Hi, I'd like you to take on an automatic epoxy die bonder. Our customers are small chip-packaging houses that still glue dies by hand or on worn-out machines. It takes good dies off a sawn wafer and glues them onto lead-frame strips; curing happens elsewhere. Plan for 200 machines a year and a build cost of about €45,000. We're a machining and sheet-metal shop. Our ordinary mills take nothing wider than 400 mm and the one large mill is nearly booked out. Four fitters do the assembly, so they mustn't queue for the same spot.

What it has to take: 200 mm wafers on standard film frames (250 mm bore, 296 outside, 276 across flats, 1.2 thick), and strips 0.2 mm thick, 190 to 220 long and 15 to 100 wide. Most strips come in magazines 200 to 225 long, 110 wide and 125 high, up to 3 kg full. Some come stacked with paper between them. Two magazines should be able to wait at the infeed. Epoxy comes in 5 ml syringes. Dies are 1 to 5 mm square. I want 5,000 an hour, placed within ±0.03 mm and pressed down with up to 15 N, over two shifts a day in a room at 20 to 26 °C.

The bay is 2.2 m long and 1.4 m deep with the machine closed up, and the floor takes 1,200 kg. There's a 220 V single-phase 16 A socket and dry air at 0.5 to 0.6 MPa, but no vacuum line. Opening the machine must stop the drives. People will swap magazines while it runs, so nothing there may press on a hand with more than 150 N, which is the limit in our safety rules.

# The design

**What 5,000 dies an hour asks for**

Each die gets 0.72 s. In that time the head must pick, travel, press and return. Accuracy is the other hard demand. Iron grows 11 µm per metre and kelvin, so a 0.285 m path over 6 K changes by 0.285 × 6 × 11 = 19 µm. That is most of the 30 µm allowed, so the machine must look at each pad rather than trust a taught position.

**Fitting the bay**

The strip runs left to right across the middle and the wafer lies in front of it. Magazines stand on decks at both ends, one above the other, with an elevator behind each pair. Decks side by side would be simpler to load, but each is 258 mm wide. A second one at the right end alone would take the length from 1,975 to 2,233 mm, and both elevators would need a sideways axis.

The drives, computer and valves go under the base. A cabinet behind the machine would be easier to reach, but the servo amplifiers are 170 mm deep and their plugs stand out another 34. With the air regulator on its back, the machine would be 1,254 + 204 = 1,458 mm deep, which misses the bay.

The wafer tape lies 50 mm below the strip, so the wafer table can slide under the front rail. At equal height the wafer would have to sit about 90 mm further forward, on a longer bridge. The price is a collet stroke of about 62 mm at the pick.

**A stiff core under a light skin**

The base is 1,097 × 1,091.5 × 145 mm. In solid iron that is 0.174 m³ × 7,200 = 1,250 kg, over the floor limit by itself. So it is a sand casting in GJL-300, with a 20 mm deck on ribs that are 9 mm thick at their free edge. The hollow rear table and the pocketed bridge are cast the same way. Draft and machining allowance are drawn into all three.

The bridge is a cantilever. A front leg would stand in the wafer table's path, which leaves no room ahead of it. The beam is 60 × 200 mm. A head of about 4.2 kg, 470 mm out from the foot, bends the solid section by Fa³/3EI = 0.3 µm; the pockets give some of that away.

A welded frame of 60 mm square tube stands on four levelling feet. A separate frame of 30 mm tube carries most of the 1.5 mm sheet skin above the base, so the cabinet's skin doesn't touch the bridge.

**Moving the die**

A ball screw of 20 mm lead at 3,000 rpm gives 1 m/s, and the 285 mm to the farthest pad then takes 0.3 s each way. With about 0.23 s of vertical moves (62 and 13 mm, each down and up, at 1 m/s and 50 m/s²), that exceeds 0.72 s. A 210 N linear motor gives 210/4.2 = 50 m/s² and 3 m/s, so the trip takes 0.285/3 + 3/50 = 0.155 s. The whole cycle is about 0.54 s, leaving 0.18 s for peeling and pressing.

One camera looks down at the pick point. A second rides 64 mm behind the collet and sees the pad before the die arrives. A small voice coil shifts the collet ±2 mm along the track, and a hollow-shaft stepper turns it. A spring slightly stronger than the arm's weight raises the collet when power fails.

**Getting a die off the tape**

Four belt-linked screws pull the film frame down over a 240 mm ring. Their 1 mm lead holds the stretch without current. Under the tape, a cap with eight holes on an 8 mm circle holds it down while a needle rises 2.6 mm above the cap.

The table must bring every die over a fixed ejector without hitting it. Stops on each axis would allow a square of travel, and its corners would reach the ejector. Instead the hub's 236 mm bore meets a 31 mm urethane bumper, which gives 102.5 mm in every direction and leaves 4.5 mm to the cap.

**Carrying a thin strip**

Belts would be cheap, but only its own weight would hold a strip on them. Three grippers hold the strip by its rear rim instead, each with a 240 mm stroke. Neighbouring jaws come within 160 and 150 mm of each other, so a 190 mm strip is always held before it is let go. The front rail moves 85 mm to suit widths from 15 to 100.

Four anvils rise under the strip, and the three at the working sites hold it flat by vacuum. Each has 28 holes of 3 mm, fed through 0.2 mm jets. An open hole would leak through (3/0.2)² = 225 times the area. Rails, jaws and anvils are hardened 420 stainless, because strips rub on them for two shifts a day.

Two dispense heads share the pads, so each has 1.44 s a pad. Stacked strips are lifted in by suction cups, which also drop the paper in a bin.

**Hands near the magazines**

The lift's coupling slips at 0.36 N m raising, or 2π × 0.36/0.010 × 0.9 = 204 N at the screw, and at no more than 2π × 0.06/0.010 = 38 N lowering. The carriage weighs an estimated 72 N and a full magazine 30 N. A hand feels at most 204 − 72 = 132 N from below and 38 + 102 = 140 N from above. A coupling that slips a tenth late would make the first 152 N, so 0.36 N m must be ordered as its upper limit. The reach drive stalls at 140 N.

**Where the money goes**

Linear motors serve only wafer X and Y, bond Y and Z, the indexers and the sideways dispense axes. Most slower axes get steppers with screws or belts, and most two-position moves get air cylinders. The bond head and the wafer's Y axis share one rail part. Vacuum comes from six air-fed generators.

Most moving plates are 6061, milled on the ordinary mills. Only six pieces need the large one: the three castings, the 470 mm wafer saddle and, for their length of 1,090 mm, the two track rails. Most covers are cut and bent in DC01. Head caps and light hoods are sintered in PA12. The control pod is the one injection moulding made for this machine, in PC-ABS; its tool is the first thing to question if the cost runs over.

Motors, guides, ball screws, cylinders, cameras, amplifiers and valves are bought.

**Order of assembly**

Wire the lower frame, then set the base and rear table on it. Ejector, wafer hub, expander, grippers, syringe cradles, bond arm and elevators are built on benches, so four fitters can work apart. They go in from the ejector upward, with the bridge after the dispensers and loader. The cover frame follows, then the track rails slide in from the side. Skin, doors, roof, hood, decks, elevators, rear panels and lower side panels close it.

**Check against the brief**

- Bay: met, 1,975 × 1,254 mm closed, of 2,200 × 1,400.
- Mass: estimated at 900 kg; adding up the modules gives nearer 990. Either is under 1,200; to be weighed.
- Wafer and film frame: met; the wafer's outer 3 mm carry no good dies, and the tape's 3% of stretch takes the other 97 mm of radius to 100, within the 102.5 mm of reach.
- Strips: met on size. Over about 45 mm wide, one of the two stop screws on the front rail that level the first three anvils misses their carrier, and over 90 mm both do; the anvils' level is then to be tested, and if they tip, the carrier needs a stop that serves every width.
- Magazines: met up to 210 mm long. Longer ones foul the guide pin on the lower output deck, which must then be unscrewed. Two magazines take 220 of the 272 mm on the infeed deck. The clamp takes heights of 70 to 170 mm, and the lift, rated at 180 N, carries 102 N.
- Stacked strips: to be tested; the guides are reset by hand for each width. The left-hand suction cups stand 55 mm from the middle of their bar, so their lips end 2.5 mm inside a 190 mm strip; at 70 mm they would miss any strip under 203. The notch beside them is only 32 mm wide to make room, and clears its front pin by 7 mm. On strips under 46 mm wide the front cups would hang over the edge and lose the vacuum, so two M5 plugs come with the machine to take their place. At the vacuum switch's 40 kPa the two rear cups hold 2 × 50 mm² × 0.04 = 4 N, and a copper strip 45 mm wide weighs 0.17 N. Whether one row of cups carries a narrow strip level is to be tested.
- Syringes: met, with a 15 mm seat for the 5 ml barrel.
- Dies of 1 to 5 mm: to be tested; small ones need a smaller tip on the same spigot.
- 5,000 an hour: 0.54 s of motion fits on paper, but leaves out dispensing, wafer changes and strip indexing, which a single row of pads needs for every die. These must be added up before release; to be tested.
- ±0.03 mm at 20 to 26 °C: to be tested.
- 15 N: the motor gives 19 N, less about 1 N of net spring force. The small turning motor's bearings must carry it too; if their maker allows less, a thrust bearing has to be added. To be tested.
- Two shifts: wear to be tested. The arm spring's hooks reach 830 MPa at every pick, so their fatigue life is to be worked out.
- Supply: about 1,800 W, or 8.2 A of 16; to be measured. Air: met, the cylinders are sized at 0.5 MPa or less. No vacuum line is needed.
- Stop on opening: the current is cut for the servo, stepper and coil drives, as hood and door switches drop their contactor, and for the three 2.5 W jaw motors, which hang on the switched 24 V branch that feeds the valves; a spring then shuts each jaw with 9 N. The linear axes can still coast, the bond head from up to 3 m/s, so a braked stop before the contactor drops has to be worked out. Missed for the air cylinders: their valves lose current but the air stays on, so a cylinder can still run back to its rest position. Before release, an electric dump valve behind the air regulator must vent them when a hood or door switch opens, with the vacuum generators' hose branched off ahead of it so that strips and dies stay held. The valve's place, hoses and lead have still to be worked out, and the model has none of them. How far the cylinders still run while they vent, and what then sinks by its own weight, has to be tested. The screwed panels have no switch.
- 150 N: 140 N by calculation for lift and reach; to be tested. The clamp's two 10 mm pistons give 2 × 78.5 × 0.6 = 94 N; the feed's single 10 mm piston gives 47 N and the pusher's 6 mm one 17 N.
- Large mill and fitters: kept to six pieces, and to bench-built modules; whether four fitters can then work without queuing is to be tested.
- €45,000 at 200 a year: not costed; quotes and shop hours must be added up first. Steppers, air and shared parts serve it.

Known weak spots: the film-frame keeper bows by an estimated 0.3 mm under full tape tension; if that costs too much stretch, its 8 mm must grow. A 15 mm strip covers only four of an anvil's 28 holes, so its hold is the weakest; the vacuum left is to be measured, and spare holes plugged if the strip lifts. Needles can travel 1 mm below the anvils' face, and the collet 1 mm below the tape, to search for the surface. A gripper's jaws cover the strip's rear 10 mm, 25 mm to either side of their middle. While a needle is down over the rear 12 mm, the controller therefore keeps it and the jaws' middle at least 30 mm apart along the track.

design.py (build123d, millimetres) builds the pieces and their assembly, and ends with product, the parts list, where each made piece names the folder of its shop programs. Its other words: bodies: what moves as one, the first standing still; joins: how the copies of a body hold; joints: a tree, each at 0 in the pose drawn; stops: copies that meet at the end of a range; loops: pins that close a linkage; couples: gears, screws, belts and cables; followers: pushed along until they touch; springs: their two ends; order: each copy with the way it comes from, and how far; show: about six seconds of the product at work; yearly: how many are made in a year; spec: the ratings, loads, sizes and flows of such a product; drives: what moves each axis; tools: tool points with their payload; harnesses: wires and cables with their ends, holds and runs, cut to length. Part 1 of 9:

FILE: design.py
"""Automatic epoxy die bonder for 200 mm wafers.

x runs along the track, y rearward from the door faces, z up from the floor.
Each module has its sizes, its pieces (drawn about the module's datum) and a fit_...() function, which places them in the order of
assembly. A screw is stated once, where it is fitted; BORES then holds its holes for each piece, and drill() cuts them.
"""

import math
from collections import defaultdict, namedtuple
from contextlib import contextmanager
from functools import partial
from itertools import pairwise

from build123d import *


Span = namedtuple("Span", "x0 x1 y0 y1 z0 z1")
X, Y, Z = Vector(1, 0, 0), Vector(0, 1, 0), Vector(0, 0, 1)
CUT, SIDES = Mode.SUBTRACT, (-1, 1)

# ---------------------------------------------------------------- main sizes

HALF, DEPTH, ROOF = 550, 1130, 1414  # cabinet
SHEET, SEAM = 1.5, 2  # skin, and the gap between two panels
RELIEF, COLLAR = 0.2, 1.3  # gap at a flange's corner, and the rim drawn round a thread in thin sheet
CORNER = 2 * SHEET + RELIEF  # where two bends of the skin meet, each ends so far from the corner
PRESS, LEAD_IN = 0.02, 0.5  # interference of a pressed pin, and the chamfer at the mouth of a seat
CUTTER_R = 6.5  # inside corners that an end mill of 12 leaves
STOCK, DRAFT, POCKET_DRAFT = 5, 1, 1.5  # castings: machining allowance, and draft in degrees
INNER = HALF - SHEET  # the faces that the side skin lies on
FRONT, BACK = 37, DEPTH - SHEET  # of frames and base
BASE_Z, BASE_TOP, TABLE_TOP = 620, 765, 964
TRACK_Y, TRACK_Z = 620, 985  # rear edge and underside of the strip
STRIP_MIN, STRIP_SET, STRIP_W = 15, 50, 100  # lead frames 0.2 thick: the narrowest, the one that track and loader are set to, and the widest
PICK_X, PICK_Y, TAPE_Z = 200, 330, 935

WHITE, BLUE, BLACK, GREY = "#dcdedd paint", "#66757e paint", "black plastic", "#8d9294 paint"
DC01, S235, IRON = "steel DC01", "mild steel S235", "cast iron GJL-300"
ALU, STAINLESS, HARD = "aluminium 6061-T6", "stainless steel 304", "stainless steel 420"

# ---------------------------------------------------------------- features

SKETCH_PLANES = {"x": (Plane.YZ, X), "y": (Plane.XZ, Y), "z": (Plane.XY, Z)}


def outline(points):
    """A face through corners (u, v) or (u, v, radius)."""
    corners, arcs = [Vector(p[0], p[1]) for p in points], []
    for k, (corner, point) in enumerate(zip(corners, points)):
        radius = point[2] if len(point) > 2 else 0
        back, on = (corners[k - 1] - corner).normalized(), (corners[(k + 1) % len(corners)] - corner).normalized()
        half = math.acos(max(-1, min(1, back.dot(on)))) / 2
        leg = radius / math.tan(half)
        arcs.append((corner + back * leg, corner + (back + on).normalized() * (radius / math.sin(half) - radius),
                corner + on * leg) if radius else (corner,))
    edges = [Edge.make_three_point_arc(*arc) for arc in arcs if len(arc) == 3]
    edges += [Edge.make_line(a[-1], b[0]) for a, b in zip(arcs, arcs[1:] + arcs[:1]) if (a[-1] - b[0]).length > 1e-6]
    face = Face(Wire(edges))
    return face if face.normal_at().Z > 0 else -face


def rect(u0, u1, v0, v1, radius=0):
    return [(u0, v0, radius), (u1, v0, radius), (u1, v1, radius), (u0, v1, radius)]


def around(radius, count, start=0):
    return [(radius * math.cos(a), radius * math.sin(a)) for a in (math.radians(start + 360 * k / count) for k in range(count))]


def prism(axis, points, start, end, mode=Mode.ADD):
    """Extrudes an outline along x (drawn in y, z), y (in x, z) or z (in x, y)."""
    plane, way = SKETCH_PLANES[axis]
    extrude(Pos(way * min(start, end)) * (plane * outline(points)), abs(end - start), dir=way, mode=mode)


def block(x0, x1, y0, y1, z0, z1, mode=Mode.ADD, radius=0):
    prism("z", rect(x0, x1, y0, y1, radius), z0, z1, mode)


def rod(at, way, d, length, mode=Mode.ADD):
    add(Solid.make_cylinder(d / 2, length, Plane(at, z_dir=way)), mode=mode)


def reamed(at, way, d, depth, lead=LEAD_IN):
    """A bore that something fits, with its lead-in."""
    rod(at, way, d, depth, CUT)
    add(Solid.make_cone(d / 2 + lead, d / 2, lead, Plane(at, z_dir=way)), mode=CUT)


def drill_point(at, way, d):
    add(Solid.make_cone(d / 2, 0, d / 2 * math.tan(math.radians(20)), Plane(at, z_dir=way)), mode=CUT)


def drafted(axis, points, start, end, mode=Mode.ADD, draft=DRAFT, edge=0):
    """A prism that narrows from start to end, as a pattern does; edge rounds its far end."""
    plane, way = SKETCH_PLANES[axis]
    face, run = Pos(way * start) * (plane * outline(points)), way * (end - start)
    solid = Solid.extrude_taper(face if face.normal_at().dot(run) > 0 else -face, run, draft)
    add(solid.fillet(edge, solid.faces().sort_by(Axis((0, 0, 0), run))[-1].edges()) if edge else solid, mode=mode)


def cove(axis, u, v, radius, start, end):
    """A pattern maker's fillet in a corner that opens toward +u and +v, let into both walls."""
    u, v = u - RELIEF, v - RELIEF
    prism(axis, [(u - 1, v - 1), (u + radius + 1, v - 1), (u + radius + 1, v), (u, v, radius), (u, v + radius + 1), (u - 1, v + radius + 1)], start,
            end)


def both_sides(right):
    """An outline from its right half."""
    return [*right, *((-p[0], *p[1:]) for p in right[::-1])]


def turned(profile, mode=Mode.ADD):
    """Revolves (radius, z) about the z axis."""
    revolve(Plane.XZ * outline(profile), Axis.Z, mode=mode)


def hexagon(flats, z0, z1, mode=Mode.ADD):
    prism("z", around(flats / math.sqrt(3), 6), z0, z1, mode)


def fold(axis, path, start, end, t=SHEET, hand=1):
    """Bent sheet. The metal lies left of the path (right, for hand -1); a third number is an inner radius other than t."""
    points = [Vector(p[0], p[1]) for p in path]
    ways = [(b - a).normalized() for a, b in zip(points, points[1:])]
    normals = [Vector(-w.Y, w.X) * hand for w in ways]
    near, far = [], []
    for k, point in enumerate(points):
        a, b = normals[max(k - 1, 0)], normals[min(k, len(ways) - 1)]
        other = point + (a + b) * (t / (1 + a.dot(b)))
        inner, turn = path[k][2] if len(path[k]) > 2 else t, a.cross(b).Z * hand
        radii = (0, 0) if abs(turn) < 1e-9 else (inner + t, inner) if turn > 0 else (inner, inner + t)
        near.append((point.X, point.Y, radii[0]))
        far.append((other.X, other.Y, radii[1]))
    prism(axis, near + far[::-1], start, end)


def pan(plane, u0, u1, v0, v1, depth, t=SHEET):
    """A tray that stands on a plane. Its four flanges meet corner to corner, with a relief where the bends meet."""
    with BuildPart() as tray:
        for axis, (a, b), (start, end) in (("y", (u0, u1), (v0, v1)), ("x", (v0, v1), (u0, u1))):
            fold(axis, [(a, depth), (a, 0), (b, 0), (b, depth)], start + 2 * t + RELIEF, end - 2 * t - RELIEF, t)
            for wall in (a, b - t):
                prism(axis, rect(wall, wall + t, 2 * t + RELIEF, depth), start + t + RELIEF, end - t - RELIEF)
    add(plane * tray.part)


def square_tube(axis, size, wall, start, end):
    prism(axis, rect(-size / 2, size / 2, -size / 2, size / 2, 2 * wall), start, end)
    prism(axis, rect(wall - size / 2, size / 2 - wall, wall - size / 2, size / 2 - wall, wall), start, end, CUT)


def staggered(field, pitch):
    """Places in staggered rows over the field (u0, u1, v0, v1)."""
    (u0, u1, v0, v1), rise = field, round(pitch * 0.866, 1)
    return [(u0 + pitch * (i + 0.5 + j % 2 / 2), v0 + pitch / 2 + rise * j) for j in range(int((v1 - v0 - pitch) / rise) + 1)
            for i in range(int((u1 - u0) / pitch - 0.5))]


def perforated(field, d, pitch, margin=0):
    """A face with staggered round holes over the field."""
    u0, u1, v0, v1 = field
    return Face(outline(rect(u0 - margin, u1 + margin, v0 - margin, v1 + margin)).outer_wire(),
            [Wire.make_circle(d / 2, Plane((u, v, 0))) for u, v in staggered(field, pitch)])


def drill(piece):
    """Cuts the piece's screw holes, counterbores and tapped holes."""
    tools = []
    for bore in BORES[piece]:
        plane = Plane(bore.at, z_dir=bore.way)
        tools.append(Solid.make_cylinder(bore.d / 2, bore.thread or bore.depth, plane))
        if 0 < bore.thread < bore.depth:
            tools.append(Solid.make_cylinder((bore.d - bore.pitch) / 2, bore.depth, plane))
    if tools:
        add(tools, mode=CUT)


def collars(piece, t=SHEET):
    """Adds the rims that are drawn round the tapped holes of thin sheet."""
    for bore in BORES[piece]:
        if bore.thread:
            rod(bore.at, bore.way, bore.d + t, bore.thread)


def shoulders(piece):
    """Adds the datum edges that the piece's guide rails are set against."""
    for span in SHOULDERS[piece]:
        block(*span)


# ---------------------------------------------------------------- parts list, fastenings and order of assembly

Metric = namedtuple("Metric", "pitch clear head socket counterbore button")
METRIC = {2: Metric(0.4, 2.4, 3.8, 1.5, 4.4, 3.5), 2.5: Metric(0.45, 2.9, 4.5, 2, 5.5, 4.7), 3: Metric(0.5, 3.4, 5.5, 2.5, 6.5, 5.7),
          4: Metric(0.7, 4.5, 7, 3, 8, 7.6), 5: Metric(0.8, 5.5, 8.5, 4, 10, 9.5), 6: Metric(1, 6.6, 10, 5, 11, 10.5),
          8: Metric(1.25, 9, 13, 6, 15, 14), 12: Metric(1.75, 13.5, 18, 10, 20, 21), 16: Metric(2, 17.5, 24, 14, 26, 28)}
CAP_LENGTHS = {2: (6,), 2.5: (30,), 3: (6, 8, 12, 14, 20, 50), 4: (10, 16, 20, 30), 5: (16,), 6: (25,), 8: (18,), 12: (45,)}
BUTTON_LENGTHS = {3: (6,), 4: (6, 10), 5: (12,)}  # the screws that are stocked
Bore = namedtuple("Bore", "at way d depth thread pitch")  # in the piece's coordinates; thread: its length, 0 in a plain hole

PIECES, MAKERS, PLACE, BODY, CHAINS = {}, {}, {}, {}, {}
COPIES, BORES, SHOULDERS, SOCKETS, THROTTLES = (defaultdict(list) for _ in range(5))
JOINS, JOINTS, STOPS, DRIVES, COUPLES, LOOPS, SPRINGS, FOLLOWERS, TOOLS, LOOMS, FLOWS = ([] for _ in range(11))
STEPS = [[]]


def made(piece, material, finish, **more):
    """Enters a made piece in the parts list."""
    def enter(make):
        PIECES[piece] = {"folder": make.__name__.removeprefix("make_"), "material": material, "finish": finish, **more}
        MAKERS[piece] = make
        return make
    return enter


def buy(piece, sold_as, grams, finish, make, *sizes, material="steel", **more):
    """Enters a bought piece in the parts list."""
    PIECES[piece] = {"bought": sold_as, "finish": finish, **({"material": material, "grams": grams} if grams else {}), **more}
    MAKERS[piece] = partial(make, *sizes)
    return piece


def thread(male, d, pitch, start, end):
    return {"male": male, "d": d, "pitch": pitch, "from": list(start), "to": list(end)}


def facing(origin, z_dir, x_dir=None):
    return Location(Plane(origin, x_dir=x_dir or (Y if abs(z_dir.X) > 0.9 else X), z_dir=z_dir))


def digits(vector):
    return tuple(round(v, 4) + 0.0 for v in vector)


def note_bore(copy, at, way, d, depth, length=0, fine=0):
    """Enters a hole, given in the machine's coordinates."""
    back, bores = PLACE[copy].inverse(), BORES[copy.rpartition("-")[0]]
    start, end = (back * Pos(at)).position, (back * Pos(at + way * depth)).position
    if not any(b.d == d and (Vector(b.at) + Vector(b.way) * (b.depth / 2) - (start + end) / 2).length < 0.01 for b in bores):
        bores.append(Bore(digits(start), digits((end - start) / depth), d, round(depth, 2), round(length, 2), length and (fine or METRIC[d].pitch)))


def note_block(table, copy, *corners):
    """Enters a datum edge or a socket, given by two corners in the machine's coordinates."""
    ends = (digits((PLACE[copy].inverse() * Pos(corner)).position) for corner in corners)
    span, spans = Span(*(v for pair in zip(*ends) for v in sorted(pair))), table[copy.rpartition("-")[0]]
    if span not in spans:
        spans.append(span)


def join(kind, copy, *others):
    JOINS.extend([copy, other, kind] for other in others)


def coming(way, travel):
    """How a step comes in: along one direction, or by a list of moves from its place outward."""
    return {"path": [list(move) for move in way]} if isinstance(way, list) else {"from": list(way), "travel": travel} if way else {}


@contextmanager
def bench(name, way, travel=80):
    """What is put inside is built aside, and goes in as one."""
    STEPS.append([])
    yield
    steps = STEPS.pop()
    steps[0] = {"put": steps[0]["put"]} if "put" in steps[0] else steps[0]
    STEPS[-1] += [{"group": name, "steps": steps}, {"put": ["@" + name], **coming(way, travel)}]


@contextmanager
def together():
    """The parts of one bought unit go in at one step."""
    STEPS.append([])
    yield
    steps = STEPS.pop()
    STEPS[-1].append({**steps[0], "put": [copy for step in steps for copy in step["put"]]})


Rail = namedtuple("Rail", "label width height waist pitch end screw head sink top gap wide long steel along across deep per_mm grams")
RAIL_7 = Rail("miniature 7, standard", 7, 4.8, 5.8, 15, 5, 2, 4.2, 2.3, 8, 1.5, 17, 22.5, 13.5, 8, 12, 2.5, 0.22, 10)
RAIL_9 = Rail("miniature 9, long", 9, 6.5, 7.4, 20, 5, 3, 6, 3.5, 10, 2, 20, 39.9, 29.9, 16, 15, 3, 0.38, 26)
RAIL_12 = Rail("miniature 12, standard", 12, 8, 10, 25, 5, 3, 6, 4.5, 13, 3, 27, 34.7, 21.7, 15, 20, 3.5, 0.65, 34)
RAIL_15_LOW = Rail("miniature 15, standard", 15, 10, 12.6, 40, 6, 3, 6, 4.5, 16, 4, 32, 42.1, 26.7, 20, 25, 4, 1.06, 59)
RAIL_15 = Rail("15, standard", 15, 15, 11, 60, 6, 4, 7.5, 5.3, 28, 4.3, 34, 61.4, 39.4, 26, 26, 5, 1.45, 180)
STOP_BOLT = (4, 8, 20)  # thread, and the head's diameter and height
Forcer = namedtuple("Forcer", "rated peak track holes coil_l coil_w along across screw per_mm grams")
FORCER_60 = Forcer(60, 120, 50, 42, 93, 53, 50, 30, 4, 2.54, 600)
FORCER_120 = Forcer(120, 240, 50, 42, 143, 53, 100, 30, 4, 2.54, 900)
FORCER_210 = Forcer(210, 450, 80, 70, 146, 77, 100, 50, 5, 4.07, 1500)
FORCER_45 = Forcer(45, 120, 43, 43, 93, 53, 40, 44, 4, 6, 160)  # ironless, so that its magnets don't pull on it; the channel lies on its side
CHANNEL_H, CHANNEL_GAP, CHANNEL_SPINE, CHANNEL_HOLES, BLADE_T = 30, 7, 10, 120, 6
FORCER_H, MAGNET_TOP, MAGNET_PLATE, MAGNET_END, MAGNET_HOLES = 40, 8.2, 4.5, 24, 96
Stepper = namedtuple("Stepper", "size length holes screw pilot deep")
NEMA_8, NEMA_11, NEMA_17 = Stepper(20, 28, 16, 2, 15, 3), Stepper(28, 32, 23, 2.5, 22, 3), Stepper(42.3, 48, 31, 3, 22, 4.5)
SCREW_STALL, REACH_STALL = 240, 140  # N on a ball screw; the amplifier holds a reach under the 150 N that a hand bears
NUT_D, NUT_L, NUT_FLANGE, NUT_HOLES, LEAD = 18, 16, 4, 25, 8  # ball screw 8 x 8
Cylinder = namedtuple("Cylinder", "label bore rod apart t w dead holes high grams")  # two pistons; high: of the rods' plate, with a guide's table
BORE_10 = Cylinder("twin-rod air cylinder 10", 10, 6, 20, 15, 42, 46, 32, 15, 70)
BORE_16 = Cylinder("twin-rod air cylinder 16", 16, 8, 24, 21, 54, 53, 42, 21, 150)
SLIDE_12 = Cylinder("air slide table with preloaded ball guide and metal stops, twin cylinder 12", 12, 6, 20, 18, 46, 56, 32, 32, 210)
CYLINDER_T, CYLINDER_W, CYLINDER_NOSE, AIR_MPA, THROTTLE_L = BORE_10.t, BORE_10.w, 9, 0.5, 20
SHOULDER_W, SHOULDER_H, SHOULDER_PAD = 4, 2, 20  # beside the first rail of a guide
READ_HEAD_L, SCALE_LENGTHS, STOPPER_L = 26, (97, 320), 4
SENSOR_D, SENSOR_PITCH, SENSOR_L, SENSOR_GAP, SENSOR_THREAD = 5, 0.5, 25, 0.8, 10
PHOTO_SENSOR = "Presence sensor", "photoelectric sensor M5 x 25 with side lead, diffuse, 20 mm, PNP 24 V"  # for strips and magazines
PORT_D, PORT_THREAD, PORT_DEPTH, PASSAGE, GALLERY = 5, 5.5, 8, 2.5, 3.3  # M5 air ports, and the short and long drillings behind them
FITTING_L, ELBOW_AXIS, ELBOW_REACH = 16.7, 12, 18.5
LINK_PITCH, LINK_H, LINK_W, LINK_WALL, CHAIN_HOLES, CHAIN_PEG = 20, 15, 32, 1.5, 22, 3  # band chain, 12 x 29 inside; its fixed end has a peg and a screw
CHAIN_END_T, CHAIN_END_SINK, CHAIN_END_PLAY = 3, 1.8, 0.1  # the bracket at a chain's moving end: its floor, and the screws' heads in it
Chain = namedtuple("Chain", "bracket bed start end along across out length inward")  # the middles of its end brackets; out: from the carrier to the second
TIE_HOLE, TIE_BRIDGE, LUG_T = 4, 10, 0.8


class Module:
    """Places pieces, screws, guides and drives about a datum."""

    def __init__(self, x=0, y=0):
        self.datum = Vector(x, y, 0)

    def point(self, at):
        return self.datum + Vector(at)

    def put(self, piece, way=Z, body="frame", at=Pos(), travel=80, **how):
        copy = f"{piece}-{len(COPIES[piece]) + 1}"
        COPIES[piece].append(copy)
        PLACE[copy], BODY[copy] = Pos(self.datum) * at, body
        STEPS[-1].append({"put": [copy], **coming(way, travel), **how})
        return copy

    def screws(self, d, layers, into, points, out, stock, sunk=0, button=False, deep=0, way=None):
        """Screws at points on the face of `into`, which is `stock` thick there (or has threads `deep`), through layers {copy: thickness}
        from that face outward."""
        size, grip, lengths = METRIC[d], sum(layers.values()) - sunk, (BUTTON_LENGTHS if button else CAP_LENGTHS)[d]
        if deep:
            length = max(n for n in lengths if n <= grip + deep - 0.49)
        else:
            length = min(n for n in lengths if n >= max(6, grip + min(1.25 * d, stock if stock <= 4 else stock - 2)))
        tapped = deep or math.ceil(length - grip + 1.5 * size.pitch)
        drilled = deep or math.ceil(tapped + 3 * size.pitch)
        if not deep and drilled + 0.3 * d + 1 > stock:
            tapped = drilled = stock
        piece = buy(f"{'Button' if button else 'Cap'} screw M{d}x{length}", f"{'ISO7380' if button else 'ISO4762'} M{d}x{length}", 0,
                "stainless steel", make_screw, d, length, button)
        with together():
            for at in points:
                self.put(piece, way or out, BODY[into], facing(Vector(at) + out * grip, out), travel=length + sunk + 2)
                face = self.point(at)
                note_bore(into, face, -out, d, drilled, tapped)
                for copy, thickness in layers.items():
                    face = face + out * thickness
                    note_bore(copy, face, -out, round(1.2 * d, 1) if thickness > 12 * d else size.clear, thickness)  # a deep hole wanders
                if sunk:
                    note_bore(copy, face, -out, size.head + 0.5 if "bought" in PIECES[copy.rpartition("-")[0]] else size.counterbore, sunk)
        return COPIES[piece][-len(points):]

    def joint(self, name, kind, on, at, axis, travel=None, **more):
        """A joint, which moves the body of the same name."""
        JOINTS.append({"name": name, "type": kind, "on": on, "moves": name, "at": digits(self.point(at)), "axis": list(axis),
                **({"range": list(travel)} if travel else {}), **more})

    def guide(self, title, axis, rail, bed, seats, along, up, spots, travel, stock, end=1, datum=1, pads=False, home=None, stops=True):
        """Rails on a bed, with blocks at spots along each from its seat. They come between the rail's two stoppers, or, if the slide has
        other stops, are slid on over one end. The first rail lies against a shoulder (or two pads) on its datum side; a sensor on the
        other side sees a block at the place `home`."""
        low, high = min(spots) + travel[0] - rail.long / 2, max(spots) + travel[1] + rail.long / 2
        length = math.floor(high - low)
        pitch = rail.pitch * (1 if length < 2 * (rail.pitch + rail.end) else 2)  # a long rail is screwed at every second hole
        count = (length - 2 * rail.end) // pitch + 1
        sold_as = f"profile rail and carriage {rail.label}, cut to length, end stoppers as ordered"
        buy(f"{title} rail", sold_as, round(rail.per_mm * length), "ground steel", make_rail, rail, round(high - low, 2) if stops else length, stops)
        runner = buy(f"Guide block {rail.width}x{rail.top}", sold_as, rail.grams, "ground steel", make_rail_block, rail)
        blocks, holes = [], defaultdict(list)  # the holes, by how far the blocks are pushed aside to bare them
        for hole in ((low + high) / 2 + pitch * (k - (count - 1) / 2) for k in range(count)):
            holes[next(shift for shift in (0, *travel)
                    if not stops or all(abs(spot + shift - hole) > (rail.long + rail.head) / 2 for spot in spots))].append(hole)
        for seat in map(Vector, seats):
            riders = [(spot, partial(self.put, runner, body=axis, at=facing(seat + along * spot, up, along))) for spot in sorted(spots)[::end]]
            with together():
                bar = self.put(f"{title} rail", up, BODY[bed], facing(seat + along * ((low + high) / 2), up, along), travel=20)
                held = [put() for _, put in riders if stops]
            for shift, bare in holes.items():
                self.screws(rail.screw, {bar: rail.height}, bed, [seat + along * hole for hole in bare], up, stock, rail.sink)
                if shift:
                    STEPS[-1][-1]["aside"] = dict.fromkeys(held, digits(along * shift))
            held = held or [put(way=[along * ((high if end > 0 else low) - spot + end * (rail.long / 2 + 1)), up * 30]) for spot, put in riders]
            if stops and not blocks:
                STOPS.extend({"joint": axis, "at": limit, "between": [meets, bar]} for limit, meets in zip(travel, (held[0], held[-1])[::end]))
            blocks += [(copy, seat + along * spot + up * rail.top) for copy, (spot, _) in zip(held, riders)]
        first, side = Vector(seats[0]), up.cross(along) * datum
        edge, rise = self.point(first + side * (rail.width / 2)), side * SHOULDER_W + up * min(SHOULDER_H, rail.gap - 1)
        a, b = math.ceil(low), math.floor(high)
        for start, finish in ((a, a + SHOULDER_PAD), (b - SHOULDER_PAD, b)) if pads else ((a, b),):
            note_block(SHOULDERS, bed, edge + along * start, edge + along * finish + rise)
        if home is not None:
            self.sensor(bed, first + along * home - side * (rail.width / 2 + 4.5), up, rail.gap - SENSOR_GAP, stock)
        return rail, along, up, blocks

    def stop_bolt(self, into, at, out, stock):
        d, head, height = STOP_BOLT
        bolt = buy(f"Stop bolt {head}x{height}", f"urethane stop bolt M{d}, head {head} x {height}", 2, "#c9772b plastic", make_stud, d, 2 * d, head,
                height, threads=[thread(True, d, METRIC[d].pitch, (0, 0, 0), (0, 0, -2 * d))])
        return self.stud(bolt, d, 2 * d, into, at, out, stock)

    def sensor(self, into, at, out, proud, stock, piece="Home sensor", sold_as="inductive sensor M5 x 25, flush, 1.5 mm, PNP 24 V"):
        """A threaded barrel through a plate, set with thread lock so that its face stands proud of it."""
        tapped = stock if stock < SENSOR_THREAD + 3 else SENSOR_THREAD
        note_bore(into, self.point(at), -out, SENSOR_D, tapped, tapped, SENSOR_PITCH)
        if stock > tapped:
            note_bore(into, self.point(at) - out * stock, out, SENSOR_D + 1.5, stock - tapped)
        buy(piece, sold_as, 4, "stainless steel", make_shaft, SENSOR_D, -SENSOR_L, 0,
                threads=[thread(True, SENSOR_D, SENSOR_PITCH, (0, 0, 0), (0, 0, -SENSOR_L))])
        join("glue", self.put(piece, -out, BODY[into], facing(Vector(at) + out * proud, out), travel=stock + proud + 1), into)

    def port(self, into, at, out, reach, piece=None, toward=None, through=0):
        """A fitting in an M5 port, with a drilling that reaches so far in, or tapped `through` a plate; an elbow points `toward`. Gives a
        point in its mouth."""
        note_bore(into, self.point(at), -out, PORT_D, through or PORT_DEPTH, through or PORT_THREAD)
        if reach > PORT_DEPTH:
            note_bore(into, self.point(at), -out, GALLERY if reach > 8 * PASSAGE else PASSAGE, reach)
        sold = (("Air elbow", "push-in elbow M5, 4 mm tube, swivelling, 10 bar", 5, BLACK, make_air_elbow) if toward else
                ("Air fitting", "push-in pneumatic fitting M5, 4 mm tube, straight, 10 bar", 4, "nickel", make_air_fitting))
        piece = piece or buy(*sold, material="brass", threads=[thread(True, PORT_D, 0.8, (0, 0, 0), (0, 0, -4))])
        self.put(piece, out, BODY[into], facing(at, out, toward), travel=6)
        return self.point(at) + (out * ELBOW_AXIS + toward * (ELBOW_REACH - 3) if toward else out * (FITTING_L - 3))

    def tie_holes(self, through, at, out, across, stock):
        """Two holes for a cable tie."""
        for s in SIDES:
            note_bore(through, self.point(at) + across * (s * TIE_BRIDGE / 2), -out, TIE_HOLE, stock)

    def chain(self, title, radius, bed, at, along, up, runs, stock, inward=(False, False), way=None):
        """A drag chain. Its first run leaves the bed at `at`, the second returns on the side `up`; inward: the ends that are screwed from
        outside the loop."""
        length, across, seat = sum(runs) + math.pi * radius, up.cross(along), Vector(at) - along * (LINK_PITCH / 2)
        out, links = -up if inward[0] else up, round(length / LINK_PITCH)
        sold_as = "one-piece band drag chain with film hinges and snap-on end bracket, 12 x 29 inside, radius and length as ordered"
        start, lift = seat + out * (LINK_H / 2), up if inward[1] else -up
        end = start + along * (runs[0] - runs[1]) + up * (2 * radius)
        with together():
            copy = self.put(buy(f"{title} chain", sold_as, 2 * links, BLACK, make_chain, radius, runs, inward, material="PP", flexible=True),
                    way or out, BODY[bed], facing(Vector(at) - up * (LINK_H * inward[0]), up, along), travel=45)
            bracket = self.put(buy("Chain end", sold_as, 4, BLACK, make_chain_end, material="PA6"), way or out, BODY[bed],
                    facing(end - lift * (LINK_H / 2 + CHAIN_END_T), lift, along))
        self.screws(3, {copy: LINK_WALL}, bed, [seat - across * (CHAIN_HOLES / 2)], out, stock, button=True,
                way=None if inward[0] else [out * (2 * radius - 34), across * -LINK_W, out * 90])
        note_bore(bed, self.point(seat + across * (CHAIN_HOLES / 2)), -out, TIE_HOLE, CHAIN_PEG + 1)
        self.tie_holes(bed, seat, out, across, stock)
        return Chain(bracket, bed, self.point(start), self.point(end), along, across, lift, length + LINK_PITCH, inward[1])

    def stud(self, piece, d, length, into, at, out, stock, shoulder=0, way=None):
        """A piece with a threaded end of its own."""
        tapped, drilled = (stock, stock) if length + 2 * d > stock else (length + 1, length + 1 + d)
        note_bore(into, self.point(at), -out, d, drilled, tapped)
        return self.put(piece, way or out, BODY[into], facing(at, out), travel=length + shoulder + 2)

    def lock_nut(self, on, at, out):
        self.put(buy("Nut M4", "ISO4032 M4", 0, "stainless steel", make_nut, 4, 7, 3.2), out, BODY[on], facing(at, out), travel=12)

    def on_blocks(self, slider, guide, thickness, sunk=None, light=False):
        """A slide's single block takes four screws; of several, or under a light load, each takes two across its corners."""
        rail, along, up, blocks = guide
        for copy, middle in blocks:
            holes = [middle + along * (i * rail.along / 2) + up.cross(along) * (j * rail.across / 2) for i in SIDES
                    for j in SIDES if i == j or len(blocks) + light == 1]
            self.screws(rail.screw, {slider: thickness}, copy, holes, up, 0, rail.screw + 0.5 if sunk is None else sunk, deep=rail.deep)

    def linear_motor(self, axis, forcer, bed, seat, along, up, length, spot, speed, stock):
        """A magnet track with its middle at the seat, and the coil at a spot along it."""
        sold_as = f"linear motor {forcer.rated} N, peak {forcer.peak} N, coil {forcer.coil_l} x {forcer.coil_w}, with magnet track"
        seat, count = Vector(seat), (length - 2 * MAGNET_END) // MAGNET_HOLES + 1
        track = self.put(buy(f"Magnet track {length}", sold_as, round(forcer.per_mm * length), "nickel", make_magnet_track, forcer, length), up,
                BODY[bed], facing(seat, up, along), travel=26)
        holes = [seat + along * (MAGNET_HOLES * (k - (count - 1) / 2)) + up.cross(along) * (SIDES[k % 2] * forcer.holes / 2) for k in range(count)]
        self.screws(forcer.screw, {track: MAGNET_PLATE}, bed, holes, up, stock, button=True)
        coil = self.put(buy(f"Motor coil {forcer.rated} N", sold_as, forcer.grams, BLACK, make_forcer_coil, forcer), up, axis,
                facing(seat + along * spot, up, along), travel=45)
        DRIVES.append({"joint": axis, "by": [track, coil], "rated": forcer.rated, "peak": forcer.peak, "speed": speed})
        return forcer, along, up, coil, seat + along * spot + up * FORCER_H

    def ironless_motor(self, axis, forcer, bed, seat, along, up, length, spot, speed, stock):
        """A magnet channel with its middle at the seat, screwed through its spine; the coil's blade runs in it."""
        sold_as = f"ironless linear motor {forcer.rated} N, peak {forcer.peak} N, coil {forcer.coil_l} long, with magnet channel"
        seat = Vector(seat)
        with together():
            track = self.put(buy(f"Magnet track {length}", sold_as, forcer.per_mm * length, "nickel", make_magnet_channel, forcer, length), up,
                    BODY[bed], facing(seat, up, along), travel=45)
            coil = self.put(buy(f"Motor coil {forcer.rated} N", sold_as, forcer.grams, BLACK, make_blade_coil, forcer, material="aluminium"), up, axis,
                    facing(seat + along * spot, up, along))
        holes = [seat + along * (CHANNEL_HOLES * k) + up.cross(along) * (forcer.holes / 2) for k in SIDES]
        self.screws(forcer.screw, {track: CHANNEL_H}, bed, holes, up, stock, forcer.screw + 1)
        DRIVES.append({"joint": axis, "by": [track, coil], "rated": forcer.rated, "peak": forcer.peak, "speed": speed})
        return forcer, along, up, coil, seat + along * spot + up * FORCER_H

    def on_coil(self, slider, motor, thickness):
        forcer, along, up, coil, middle = motor
        holes = [middle + along * (i * forcer.along / 2) + up.cross(along) * (j * forcer.across / 2) for i in SIDES
                for j in {FORCER_45: [-1], FORCER_60: [i]}.get(forcer, SIDES)]
        self.screws(forcer.screw, {slider: thickness}, coil, holes, up, 0, 4.5 if thickness > 7 else 2, forcer is FORCER_210, deep=7)

    def scale(self, bed, seat, along, up, travel):
        """A self-adhesive tape scale for a read head that stands over the seat."""
        length = min(n for n in SCALE_LENGTHS if n >= round(travel[1] - travel[0]) + 30)
        piece = buy(f"Tape scale {length}", f"self-adhesive steel tape scale 8 x {length}, 20 um", round(length / 30), "brass", make_case,
                length, 8, 0.5)
        join("glue", self.put(piece, up, BODY[bed], facing(Vector(seat) + along * (sum(travel) / 2), up, along), travel=45), bed)

    def read_head(self, slider, seat, along, up, rail, thickness):
        height, top = rail.top - 1.5, Vector(seat) + up * rail.top
        piece = buy(f"Read head {rail.top}", f"optical read head 5 V, 0.5 um, {READ_HEAD_L} x 12 x {height}", 15, BLACK, make_case, READ_HEAD_L, 12,
                height, material="zinc")
        head = self.put(piece, -up, BODY[slider], facing(top, -up, along), travel=20)
        self.screws(3, {slider: thickness}, head, [top + along * (8 * s) for s in SIDES], up, 0, 3.5, deep=6)

    def stepper(self, case, size, plate, face, along, thickness, across=None, sunk=0):
        """The pilot centres the motor in its plate, and two screws across the corners hold it."""
        plane = Plane(facing(face, along, across))
        self.screws(size.screw, {plate: thickness}, case, [plane.from_local_coords((s * size.holes / 2, s * size.holes / 2, 0)) for s in SIDES],
                along, 0, sunk, deep=size.deep)

    def screw_drive(self, axis, rotor, plate, thickness, face, along, length, lug, reach, stock, across, sense, speed=0, stall=SCREW_STALL):
        """A stepper whose shaft is a ball screw. The nut's flange lies on the lug, `reach` from the motor's face; sense is -1 if the
        screw points against the axis."""
        sold_as, face = f"NEMA 17 closed-loop stepper 48 V 1.7 A with ball screw 8 x {LEAD}, cut to length", Vector(face)
        seat = face + along * reach
        nut = self.put(buy("Ball nut", sold_as, 35, "ground steel", make_small_ball_nut), -along, axis, facing(seat, along, across), travel=NUT_L + 1)
        self.screws(3, {nut: NUT_FLANGE}, lug, [seat + across * (s * NUT_HOLES / 2) for s in SIDES], -along, stock)
        with bench(rotor + " drive", -along, length - reach + NUT_FLANGE + 5):
            plate = plate()
            with together():
                case = self.put(buy("Screw motor", sold_as, 340, "black paint", make_stepper, NEMA_17, 8), -along, BODY[plate],
                        facing(face, along, across), travel=length + 2)
                screw = self.put(buy(f"Ball screw {length}", sold_as, round(0.36 * length), "ground steel", make_shaft, 8, -7, length), -along, rotor,
                        facing(face, along, across))
            self.stepper(case, NEMA_17, plate, face, along, thickness, across)
        self.joint(rotor, "hinge", BODY[plate], face, along)
        COUPLES.append({"follows": rotor, "drive": axis, "ratio": -sense * 360 / LEAD, "between": [screw, nut], "unit": True})
        if speed:
            DRIVES.append({"joint": axis, "by": [case, screw], "rated": stall // 2, "peak": stall, "speed": speed})
        return plate

    def cylinder(self, axis, bed, nose, along, up, stroke, out, stock, speed, size=BORE_10, ports="axial push-in ports 4", mpa=AIR_MPA, spare=0,
            title="Air", foot=None, first=8, **more):
        """A twin-rod cylinder that lies on a bed with its front face at the nose, drawn `out` of its stroke; spare: the stroke that a stop
        outside it leaves unused; foot: the body that its rods stand on, if it is the case that moves; first: its front screw, from the
        nose. It is rated at two thirds of its thrust."""
        sold_as, nose, guided = f"{size.label} x {stroke} with {ports} and reed switches, {AIR_MPA} MPa", Vector(nose), size.high > size.t
        fixed, moving = (f"{title} slide", f"{title} slide table") if guided else (f"Air cylinder {stroke}", f"Cylinder rods {stroke}")
        with together():
            case = self.put(buy(fixed, sold_as, size.grams + stroke, "aluminium", make_cylinder_case, size, stroke, material="aluminium"), up,
                    BODY[bed], facing(nose, up, along), travel=20)
            rods = self.put(buy(moving, sold_as, (size.grams + stroke) // 2 - 5, "chrome", make_cylinder_rods, size, stroke), up, foot or axis,
                    facing(nose + along * out, up, along))
        seats = [nose - along * first, nose - along * (size.dead + stroke - 8)]
        if guided:
            self.screws(5, {bed: stock}, case, seats, -up, 0, stock - 5.5, button=True, deep=8)
        else:
            self.screws(4, {case: size.t}, bed, seats, up, stock, max(4.5, size.t - 12.5))
        travel, thrust = (-out, stroke - spare - out), math.floor(mpa * math.pi * size.bore ** 2 / 2)
        self.joint(axis, "slide", foot or BODY[bed], nose + up * (size.t / 2), -along if foot else along, travel, **more)
        STOPS.extend({"joint": axis, "at": end, "between": [rods, case]} for end in travel[:1 if spare else 2])
        DRIVES.append({"joint": axis, "by": [rods, case] if foot else [case, rods], "rated": 5 * (2 * thrust // 15), "peak": thrust, "speed": speed})
        middle = nose + along * (out + CYLINDER_NOSE) + up * (size.high / 2)
        return rods, [middle + up.cross(along) * (s * size.holes / 2) for s in SIDES], along

    def throttle(self, into, at, out, knob=None, mpa=0, through=0):
        """A meter-out valve in an M5 port; with mpa, it also reduces the pressure that goes in."""
        sold = (("Reducing valve", "pressure-reducing valve 0.05 to 0.5 MPa with lock nut and one-way throttle, M5, push-in 4", 14) if mpa else
                ("Throttle valve", "one-way throttle valve M5, push-in 4", 8))
        piece = buy(*sold, "#d9d9d6 plastic", make_throttle, material="PBT", threads=[thread(True, PORT_D, 0.8, (0, 0, 0), (0, 0, -4))])
        mouth = self.port(into, at, out, 0, piece, knob and -knob, through)
        THROTTLES[into].append(COPIES[piece][-1])
        return mouth

    def on_rods(self, layers, cylinder, sunk=0):
        self.screws(3, layers, *cylinder, 0, sunk, deep=7)


def carry_chain(carrier, chain, stock):
    """Screws the bracket at a chain's moving end to its carrier. The chain is drawn at rest."""
    seat, out = chain.end - chain.out * (LINK_H / 2 + CHAIN_END_T), chain.out
    BODY[chain.bracket] = BODY[carrier]
    MACHINE.screws(3, {chain.bracket: CHAIN_END_T}, carrier, [seat + chain.across * (s * CHAIN_HOLES / 2) for s in SIDES], out, stock,
            CHAIN_END_SINK, button=True, way=None if chain.inward else [out * 25, chain.across * LINK_W, out * 90])
    MACHINE.tie_holes(carrier, seat, chain.out, chain.across, stock)
    CHAINS[BODY[carrier]] = chain


def flow(start, end, bore, of="vacuum", bar=0.9):
    FLOWS.append({"of": of, "bar": bar, "in": digits(start), "out": digits(end), "bore": bore})


MACHINE = Module()

# ---------------------------------------------------------------- standard parts and bought units


def make_screw(d, length, button):
    size = METRIC[d]
    with BuildPart() as screw:
        head = [(size.button / 2, 0), (size.button / 2, 0.08 * d), (0.4 * size.button, 0.3 * d),
                (0.2 * size.button, 0.55 * d)] if button else [(size.head / 2, 0), (size.head / 2, d)]
        top = head[-1][1]
        turned([(0, -length), (d / 2, -length), (d / 2, 0), *head, (0, top)])
        hexagon(0.6 * d if button else size.socket, 0.45 * top, top, CUT)
    return screw.part


def make_stud(d, length, head, height):
    with BuildPart() as stud:
        turned([(0, -length), (d / 2, -length), (d / 2, 0), (head / 2, 0), (head / 2, height), (0, height)])
    return stud.part


def make_shaft(d, start, end):
    with BuildPart() as shaft:
        rod((0, 0, start), Z, d, end - start)
    return shaft.part


def make_round(*profile):
    with BuildPart() as part:
        turned(profile)
    return part.part


def make_ring(bore, outside, start, end):
    return make_round(*rect(bore / 2, outside / 2, start, end))


def make_shoulder_screw(d, shank, length):
    return make_round((0, -6), (d / 2, -6), (d / 2, 0), (shank / 2, 0), (shank / 2, length), (shank / 2 + 2, length), (shank / 2 + 2, length + 4),
            (0, length + 4))


def make_nut(d, flats, height):
    with BuildPart() as nut:
        hexagon(flats, 0, height)
        rod((0, 0, 0), Z, d, height, CUT)
    return nut.part


def make_case(length, width, height, radius=0):
    with BuildPart() as case:
        block(-length / 2, length / 2, -width / 2, width / 2, 0, height, radius=radius)
    return case.part


def make_flanged_case(length, width, height, lug=12, t=2):
    with BuildPart() as case:
        block(-length / 2, length / 2, -width / 2, width / 2, 0, height)
        block(-length / 2, length / 2, -width / 2 - lug, width / 2 + lug, 0, t)
    return case.part


def make_o_ring(bore, cord):
    with BuildPart() as ring:
        Torus((bore + cord) / 2, cord / 2)
    return ring.part


def o_ring(bore, cord):
    return buy(f"O-ring {bore}x{cord}", f"ORING {bore}x{cord}", 0, "black rubber", make_o_ring, bore, cord)


def make_e_clip(groove, outside, t):
    with BuildPart() as clip:
        turned(rect(groove / 2, outside / 2, 0, t))
        prism("z", [(0, -0.42 * groove), (outside, -0.7 * groove), (outside, 0.7 * groove), (0, 0.42 * groove)], 0, t, CUT)
    return clip.part


def make_air_fitting():
    with BuildPart() as fitting:
        hexagon(10, 0, 4)
        turned([(0, -4), (PORT_D / 2, -4), (PORT_D / 2, 0), (4.9, 0), (4.9, 14.5), (4, 14.5), (4, FITTING_L), (0, FITTING_L)])
        rod((0, 0, -4), Z, PASSAGE, 6, CUT)
        rod((0, 0, FITTING_L), -Z, 4, 15, CUT)
    return fitting.part


def make_air_elbow():
    with BuildPart() as elbow:
        hexagon(8, 0, 4)
        rod((0, 0, -4), Z, PORT_D, 4)
        block(-5.25, 5.25, -5.25, 5.25, 4, ELBOW_AXIS + 5.25, radius=2)
        rod((0, 0, ELBOW_AXIS), X, 10, ELBOW_REACH)
        rod((0, 0, -4), Z, PASSAGE, ELBOW_AXIS + 4, CUT)
        rod((-2, 0, ELBOW_AXIS), X, 3, 6, CUT)
        rod((ELBOW_REACH, 0, ELBOW_AXIS), -X, 4, 15, CUT)
    return elbow.part


def make_chain(radius, runs, inward):
    """One moulding: the band inside the loop is the hinge of all its links."""
    (first, second), h, inside = runs, LINK_H / 2, LINK_W / 2 - LINK_WALL
    length = first + second + math.pi * radius
    count = round(length / LINK_PITCH)

    def at(s, rise):
        """The point so far along the chain, and so far toward the inside of its loop."""
        turn = min(max((s - first) / radius, 0), math.pi)
        x = min(s, first) - max(s - first - math.pi * radius, 0)
        return x + (radius - rise) * math.sin(turn), h + radius - (radius - rise) * math.cos(turn)

    def bar(stations, side):
        return Plane.XZ.offset(-inside) * outline([at(s, side * h) for s in stations] + [at(s, side * (h - LINK_WALL)) for s in stations[::-1]])

    hinges = [length * k / count for k in range(count + 1)]
    rungs = [((a + b) / 2 - 4, (a + b) / 2 + 4) for a, b in pairwise(hinges)]
    rim = sorted([(-LINK_PITCH, -h), (length + LINK_PITCH, -h), *((s, -h) for rung in rungs for s in rung),
                  *((s + ds, rise) for s in hinges for ds, rise in ((-1, -h), (0, h - 2 * LINK_WALL), (1, -h)))])
    with BuildPart() as chain:
        for s in SIDES:
            prism("y", [at(*p) for p in rim] + [at(p, h) for p in (length + LINK_PITCH, *hinges[::-1], -LINK_PITCH)], s * inside, s * LINK_W / 2)
        extrude([bar(hinges, 1), *(bar(rung, -1) for rung in rungs), bar((-LINK_PITCH, 0), SIDES[inward[0]])], 2 * inside, dir=-Y)
        for s in SIDES:
            rod((-LINK_PITCH / 2, s * TIE_BRIDGE / 2, 0), Z, TIE_HOLE, LINK_H, CUT)
        rod((-LINK_PITCH / 2, CHAIN_HOLES / 2, LINK_H * inward[0]), Z * SIDES[inward[0]], TIE_HOLE - RELIEF, CHAIN_PEG)
    return chain.part


def make_chain_end():
    """Its cheeks snap onto the pins of the last link."""
    inside, outside, top = LINK_W / 2 + CHAIN_END_PLAY, LINK_W / 2 + LINK_WALL, CHAIN_END_T + LINK_H - LINK_WALL
    with BuildPart() as bracket:
        prism("x", both_sides([(outside, 0), (outside, top), (inside, top), (inside, CHAIN_END_T - CHAIN_END_PLAY)]), -LINK_PITCH / 2, LINK_PITCH / 2)
        for s in SIDES:
            rod((0, s * TIE_BRIDGE / 2, 0), Z, TIE_HOLE, CHAIN_END_T, CUT)
    return bracket.part


def rail_section(rail, play):
    w, n, h = rail.width / 2 + play, rail.waist / 2 + play, rail.height
    half = [(w, -play), (w, 0.45 * h), (n, 0.58 * h), (n, 0.68 * h), (w, 0.8 * h), (w, h + play)]
    return half + [(-u, v) for u, v in half[::-1]]


def make_rail(rail, length, stoppers):
    half = length / 2 + STOPPER_L * stoppers
    with BuildPart() as bar:
        prism("x", rail_section(rail, 0), -half, half)
        for s in SIDES * stoppers:
            prism("x", rect(-rail.waist / 2, rail.waist / 2, rail.height, rail.top - 1.5), s * length / 2, s * half)
    return bar.part


def make_rail_block(rail):
    with BuildPart() as carriage:
        block(-rail.steel / 2, rail.steel / 2, -rail.wide / 2, rail.wide / 2, rail.gap, rail.top)
        block(-rail.long / 2, rail.long / 2, 0.4 - rail.wide / 2, rail.wide / 2 - 0.4, rail.gap, rail.top - 0.5)  # end caps and wipers
        prism("x", rail_section(rail, 0.05), -rail.long, rail.long, CUT)
    return carriage.part


def make_magnet_track(forcer, length):
    with BuildPart() as track:
        block(-length / 2, length / 2, -forcer.track / 2, forcer.track / 2, 0, MAGNET_PLATE)
        block(-length / 2, length / 2, 5.5 - forcer.holes / 2, forcer.holes / 2 - 5.5, MAGNET_PLATE, MAGNET_TOP)  # magnets under their cover
    return track.part


def make_forcer_coil(forcer):
    with BuildPart() as coil:
        block(-forcer.coil_l / 2, forcer.coil_l / 2, -forcer.coil_w / 2, forcer.coil_w / 2, MAGNET_TOP + 0.5, FORCER_H, radius=2)
    return coil.part


def make_magnet_channel(forcer, length):
    back, low = forcer.coil_w / 2, (CHANNEL_H - CHANNEL_GAP) / 2
    with BuildPart() as track:
        block(-length / 2, length / 2, back - forcer.track, back, 0, CHANNEL_H)
        block(-length / 2, length / 2, -back, back - CHANNEL_SPINE, low, low + CHANNEL_GAP, CUT)
    return track.part


def make_blade_coil(forcer):
    half, back, low = forcer.coil_l / 2, forcer.coil_w / 2, (CHANNEL_H - BLADE_T) / 2
    with BuildPart() as coil:
        block(-half, half, -back, back - forcer.track - 1, low - 2, FORCER_H)
        block(-half, half, -back, back - CHANNEL_SPINE - 1, low, low + BLADE_T)
    return coil.part


def make_stepper(size, shaft, hollow=False):
    a, b = size.size / 2, 0.4 * size.size
    with BuildPart() as motor:
        prism("z", [(a, -b), (a, b), (b, a), (-b, a), (-a, b), (-a, -b), (-b, -a), (b, -a)] if size.size == NEMA_17.size else rect(-a, a, -a, a, 1),
                -size.length, 0)
        rod((0, 0, 0), Z, size.pilot, 2)
        if hollow:  # the shaft ends in a rotary union with a push-in mouth
            rod((0, 0, -size.length), -Z, 10, 22)
            rod((0, 0, -size.length), -Z, 4, 22, CUT)
        rod((0, 0, 2), -Z, shaft + 0.1, size.length + 8.1 if hollow else 9.1, CUT)
    return motor.part


def make_small_ball_nut():
    with BuildPart() as nut:
        rod((0, 0, 0), -Z, NUT_HOLES + 7, NUT_FLANGE)
        block(-20, 20, -10, 10, -NUT_FLANGE, 0, Mode.INTERSECT)
        rod((0, 0, 0), Z, NUT_D - 0.05, NUT_L)
        rod((0, 0, -NUT_FLANGE), Z, 8.2, NUT_L + NUT_FLANGE, CUT)
    return nut.part


def make_cylinder_case(size, stroke):
    with BuildPart() as case:
        block(-size.dead - stroke, 0, -size.w / 2, size.w / 2, 0, size.t)
        if size.high > size.t:
            prism("x", [(u, size.t + v) for u, v in rail_section(RAIL_12, 0)], -size.dead - stroke, 0)
        for y in (-size.apart / 2, size.apart / 2):
            rod((0, y, size.t / 2), -X, size.rod + 0.1, 16, CUT)
            rod((-16, y, size.t / 2), -X, size.bore, stroke + 10, CUT)
    return case.part


def make_cylinder_rods(size, stroke):
    half = size.w / 2 - 1
    with BuildPart() as rods:
        if size.high > size.t:
            block(-size.dead - stroke, 1, -half, half, size.t + 1, size.high - 1)
            prism("x", [(u, size.t + v) for u, v in rail_section(RAIL_12, 0.05)], -size.dead - stroke, 1, CUT)
        block(1, CYLINDER_NOSE, -half, half, 1, size.high - 1)
        for y in (-size.apart / 2, size.apart / 2):
            rod((1, y, size.t / 2), -X, size.rod, stroke + 17)
            rod((-16 - stroke, y, size.t / 2), -X, size.bore - 0.1, 10)
    return rods.part


def make_throttle_elbow():
    with BuildPart() as valve:
        turned([(0, -4), (2.5, -4), (2.5, 0), (3.5, 0), (3.5, THROTTLE_L), (0, THROTTLE_L)])  # the needle knob is on top
        hexagon(9, 0, 3)
        block(-9, 9, -5.5, 5.5, 3, ELBOW_AXIS + 5, radius=1.5)
        rod((0, 0, ELBOW_AXIS), X, 8, ELBOW_REACH)
        rod((0, 0, -4), Z, 2, ELBOW_AXIS + 4, CUT)
        rod((-2, 0, ELBOW_AXIS), X, PASSAGE, ELBOW_REACH + 2, CUT)
    return valve.part


def make_throttle():
    with BuildPart() as valve:
        rod((0, 0, 9), -X, 7, 15)  # needle knob
        turned([(0, -4), (2.5, -4), (2.5, 0), (4, 0), (4, THROTTLE_L), (0, THROTTLE_L)])
        hexagon(9, 0, 3)
        block(-5.5, 5.5, -9, 9, 3, 15, radius=1.5)
        rod((0, 0, -4), Z, 2, THROTTLE_L + 4, CUT)
    return valve.part


def make_belt(wheels, thickness, z0, z1):
    """A closed band round wheels (x, y, radius), listed anticlockwise; one with a negative radius runs on its back."""
    with BuildPart() as belt:
        for grow, mode in ((thickness, Mode.ADD), (0, CUT)):
            rims = [(Vector(x, y), r + grow - thickness * (r < 0)) for x, y, r in wheels]
            leaves = [math.atan2((b - a).Y, (b - a).X) - math.acos((p - q) / (b - a).length) for (a, p), (b, q) in zip(rims, rims[1:] + rims[:1])]
            edges = []
            for k, leave in enumerate(leaves):
                wrap = (leave - leaves[k - 1]) % math.tau - math.tau * (rims[k][1] < 0)
                on_rim = [centre + Vector(math.cos(a), math.sin(a)) * r for (centre, r), a in
                          ((rims[k], leave - wrap), (rims[k], leave - wrap / 2), (rims[k], leave), (rims[(k + 1) % len(rims)], leave))]
                edges += [Edge.make_three_point_arc(*on_rim[:3]), Edge.make_line(*on_rim[2:])]
            extrude(Pos(0, 0, z0) * Face(Wire(edges)), z1 - z0, dir=Z, mode=mode)
    return belt.part

def grommet(panel, at, out, t, bore=32, hole=38, grip=2.5):
    r, lip, groove = bore / 2, hole / 2 + 1.5, hole / 2
    piece = buy(f"Grommet {hole}x{grip}", f"slit rubber grommet, bore {bore}, for a hole of {hole} in a panel to {grip}", hole / 10, "black rubber",
            make_round, (r, 2, 1), (lip, 2, 1), (lip, 0), (groove, 0), (groove, -grip), (lip, -grip), (lip, -grip - 2, 1), (r, -grip - 2, 1),
            material="rubber")
    note_bore(panel, Vector(at), -out, hole, t)
    join("snap", MACHINE.put(piece, -out, BODY[panel], facing(at, out), travel=10), panel)


def earth_screw(into, at, out, stock):
    """Its serrated head stands so far off a bare spot as the ring lug under it is thick."""
    piece = buy("Earth screw", "earthing screw M4 x 6 with serrated flange", 1.5, "zinc steel", make_screw, 4, 6, True,
            threads=[thread(True, 4, 0.7, (0, 0, 0), (0, 0, -6))])
    note_bore(into, Vector(at), -out, 4, stock, stock)
    return MACHINE.put(piece, out, BODY[into], facing(Vector(at) + out * LUG_T, out), travel=8)


def set_screw(module, into, tip, out, wall, d=3, length=3):
    """A set screw whose tip bears on a shaft, through a wall."""
    note_bore(into, module.point(Vector(tip) + out * wall), -out, d, wall + 1, wall + 1)
    piece = buy(f"Set screw M{d}x{length}", f"ISO4026 M{d}x{length}", 0, "blackened steel", make_round, (0, -length), (0.38 * d, -length),
            (d / 2, 0.12 * d - length), (d / 2, 0), (0, 0))
    return module.put(piece, out, BODY[into], facing(Vector(tip) + out * length, out), travel=wall + 2)


# ---------------------------------------------------------------- frame, feet and castings

TUBE, TUBE_WALL, FRAME_Z, PAD_T = 60, 3, 82, 12
FRAME_TOP = BASE_Z - PAD_T
POST_X, POST_YS = INNER - TUBE / 2, (FRONT + TUBE / 2, BACK - TUBE / 2)
RAIL_ZS = (FRAME_Z + TUBE / 2, FRAME_TOP - TUBE / 2)
MIDDLE_Y, BULKHEAD_Y, BULKHEAD_TOP = (FRONT + BACK) / 2, 450, FRAME_TOP - TUBE / 2  # the cable tray lies on the bulkhead
PAD, PAD_BOLT = 140, 80  # corner pads under the base, and their bolts from the posts
FOOT_X, FOOT_PLATE_T, FOOT_TONGUE, FOOT_D = 432, 15, 90, 80
CASTOR_X, CASTOR_Y, CASTOR_H, CASTOR_STEM = 445, 135, 62, 14  # y from the foot
BASE = Span(-INNER, INNER, FRONT, BACK, BASE_Z, BASE_TOP)
BASE_DECK, BASE_WALL, BASE_RIB, BASE_BOSS = 20, 20, 9, 40
BASE_PARTING, BASE_BAND_Z, BASE_SET_BACK, BASE_RECESS = BASE_TOP - BASE_DECK, 712, 5, 4  # covers and deck arms are screwed to the band
BAND_SCREW_Z = 730
BASE_RECESSES = [[(-405, 60), (500, 60), (500, 120), (-60, 120), (-60, 205), (470, 205), (470, 420), (280, 420), (280, 255),
        (120, 255), (120, 420), (-500, 420), (-500, 185), (-405, 185)], rect(-500, -290, 445, 615), rect(-405, 405, 690, 1040),
        [(-230, 445), (-65, 445), (-65, 510), (470, 510), (470, 615), (-230, 615)]]  # left as cast between the pads
TABLE_STOPS = [Span(x, x + 40, 628, 636, BASE_TOP, BASE_TOP + SHOULDER_H) for x in (-440, 400)]  # the rear table is set against them
BASE_RIBS_X, BASE_RIBS_Y = (-250, 30, 300), (400, 660, 900)
BASE_CABLE_WAYS = [(-515, -470, 80, 125), (-490, -440, 290, 340), (-325, -275, 290, 340), (-62, -5, 94, 134), (480, 512, 270, 370),
        (-236, -186, 582, 630), (-425, -365, 745, 795), (-140, -25, 750, 830), (314, 364, 745, 795)]
REAR_CABLE_WAYS, STAGE_CABLE_WAY, WAY_R = [(-375, -305, 960, 1010), (314, 384, 930, 1032)], (-200, 15, 810, 850), 12
SIDE_WAY_AT, SIDE_WAY_D = (965, 680), 30  # to the elevators
REAR_TABLE = Span(-517, 517, 636, 1092, BASE_TOP, TABLE_TOP)
TABLE_DECK, TABLE_WALL, TABLE_RIB, TABLE_LUG, KEY_HOLE = 20, 14, 9, 25, 26
TABLE_RIB_Y, TABLE_EYES = 748, [(-400, 865), (400, 865)]
TABLE_BOLTS = [(x, y) for x in (-470, 470) for y in (830, 1050)]
PLINTH, PLINTH_R = Span(-225, 40, 865, REAR_TABLE.y1, TABLE_TOP, 1030), 6
TABLE_RIBS_X = (PLINTH.x0 + 7, PLINTH.x1 - 7, 280)
LIGHT, LIGHT_WALL, SILL_T = 30, 3, 8  # cover frame
LIGHT_X, SILL_TOP = INNER - LIGHT / 2, BASE_TOP + SILL_T
SHORT_POST_YS, TALL_POST_YS = (FRONT + LIGHT / 2, 485), (722, 1055)
DECK_RAIL = Span(-6, 6, SHORT_POST_YS[0] + LIGHT / 2, SHORT_POST_YS[1] - LIGHT / 2, 990, 1046)
ROOF_RAIL_Z, ROOF_RAIL_YS, BREAST_Z = ROOF - SHEET - LIGHT / 2, (640, 840, TALL_POST_YS[1]), 990
EAVE_Z, LACING_T = ROOF_RAIL_Z - LIGHT, 3
LACING = Span(-85, 372, 932, ROOF_RAIL_YS[2] + 5, 1000, ROOF_RAIL_Z - LIGHT / 2 - LACING_T)  # cables rise on it and run under the roof


@made("Frame post", S235, WHITE)
def make_frame_post():
    with BuildPart() as part:
        square_tube("z", TUBE, TUBE_WALL, FRAME_Z, FRAME_TOP)
        drill("Frame post")
    return part.part


@made("Frame cross rail", S235, WHITE)
def make_frame_cross_rail():
    with BuildPart() as part:
        square_tube("x", TUBE, TUBE_WALL, TUBE - INNER, INNER - TUBE)
        drill("Frame cross rail")
    return part.part
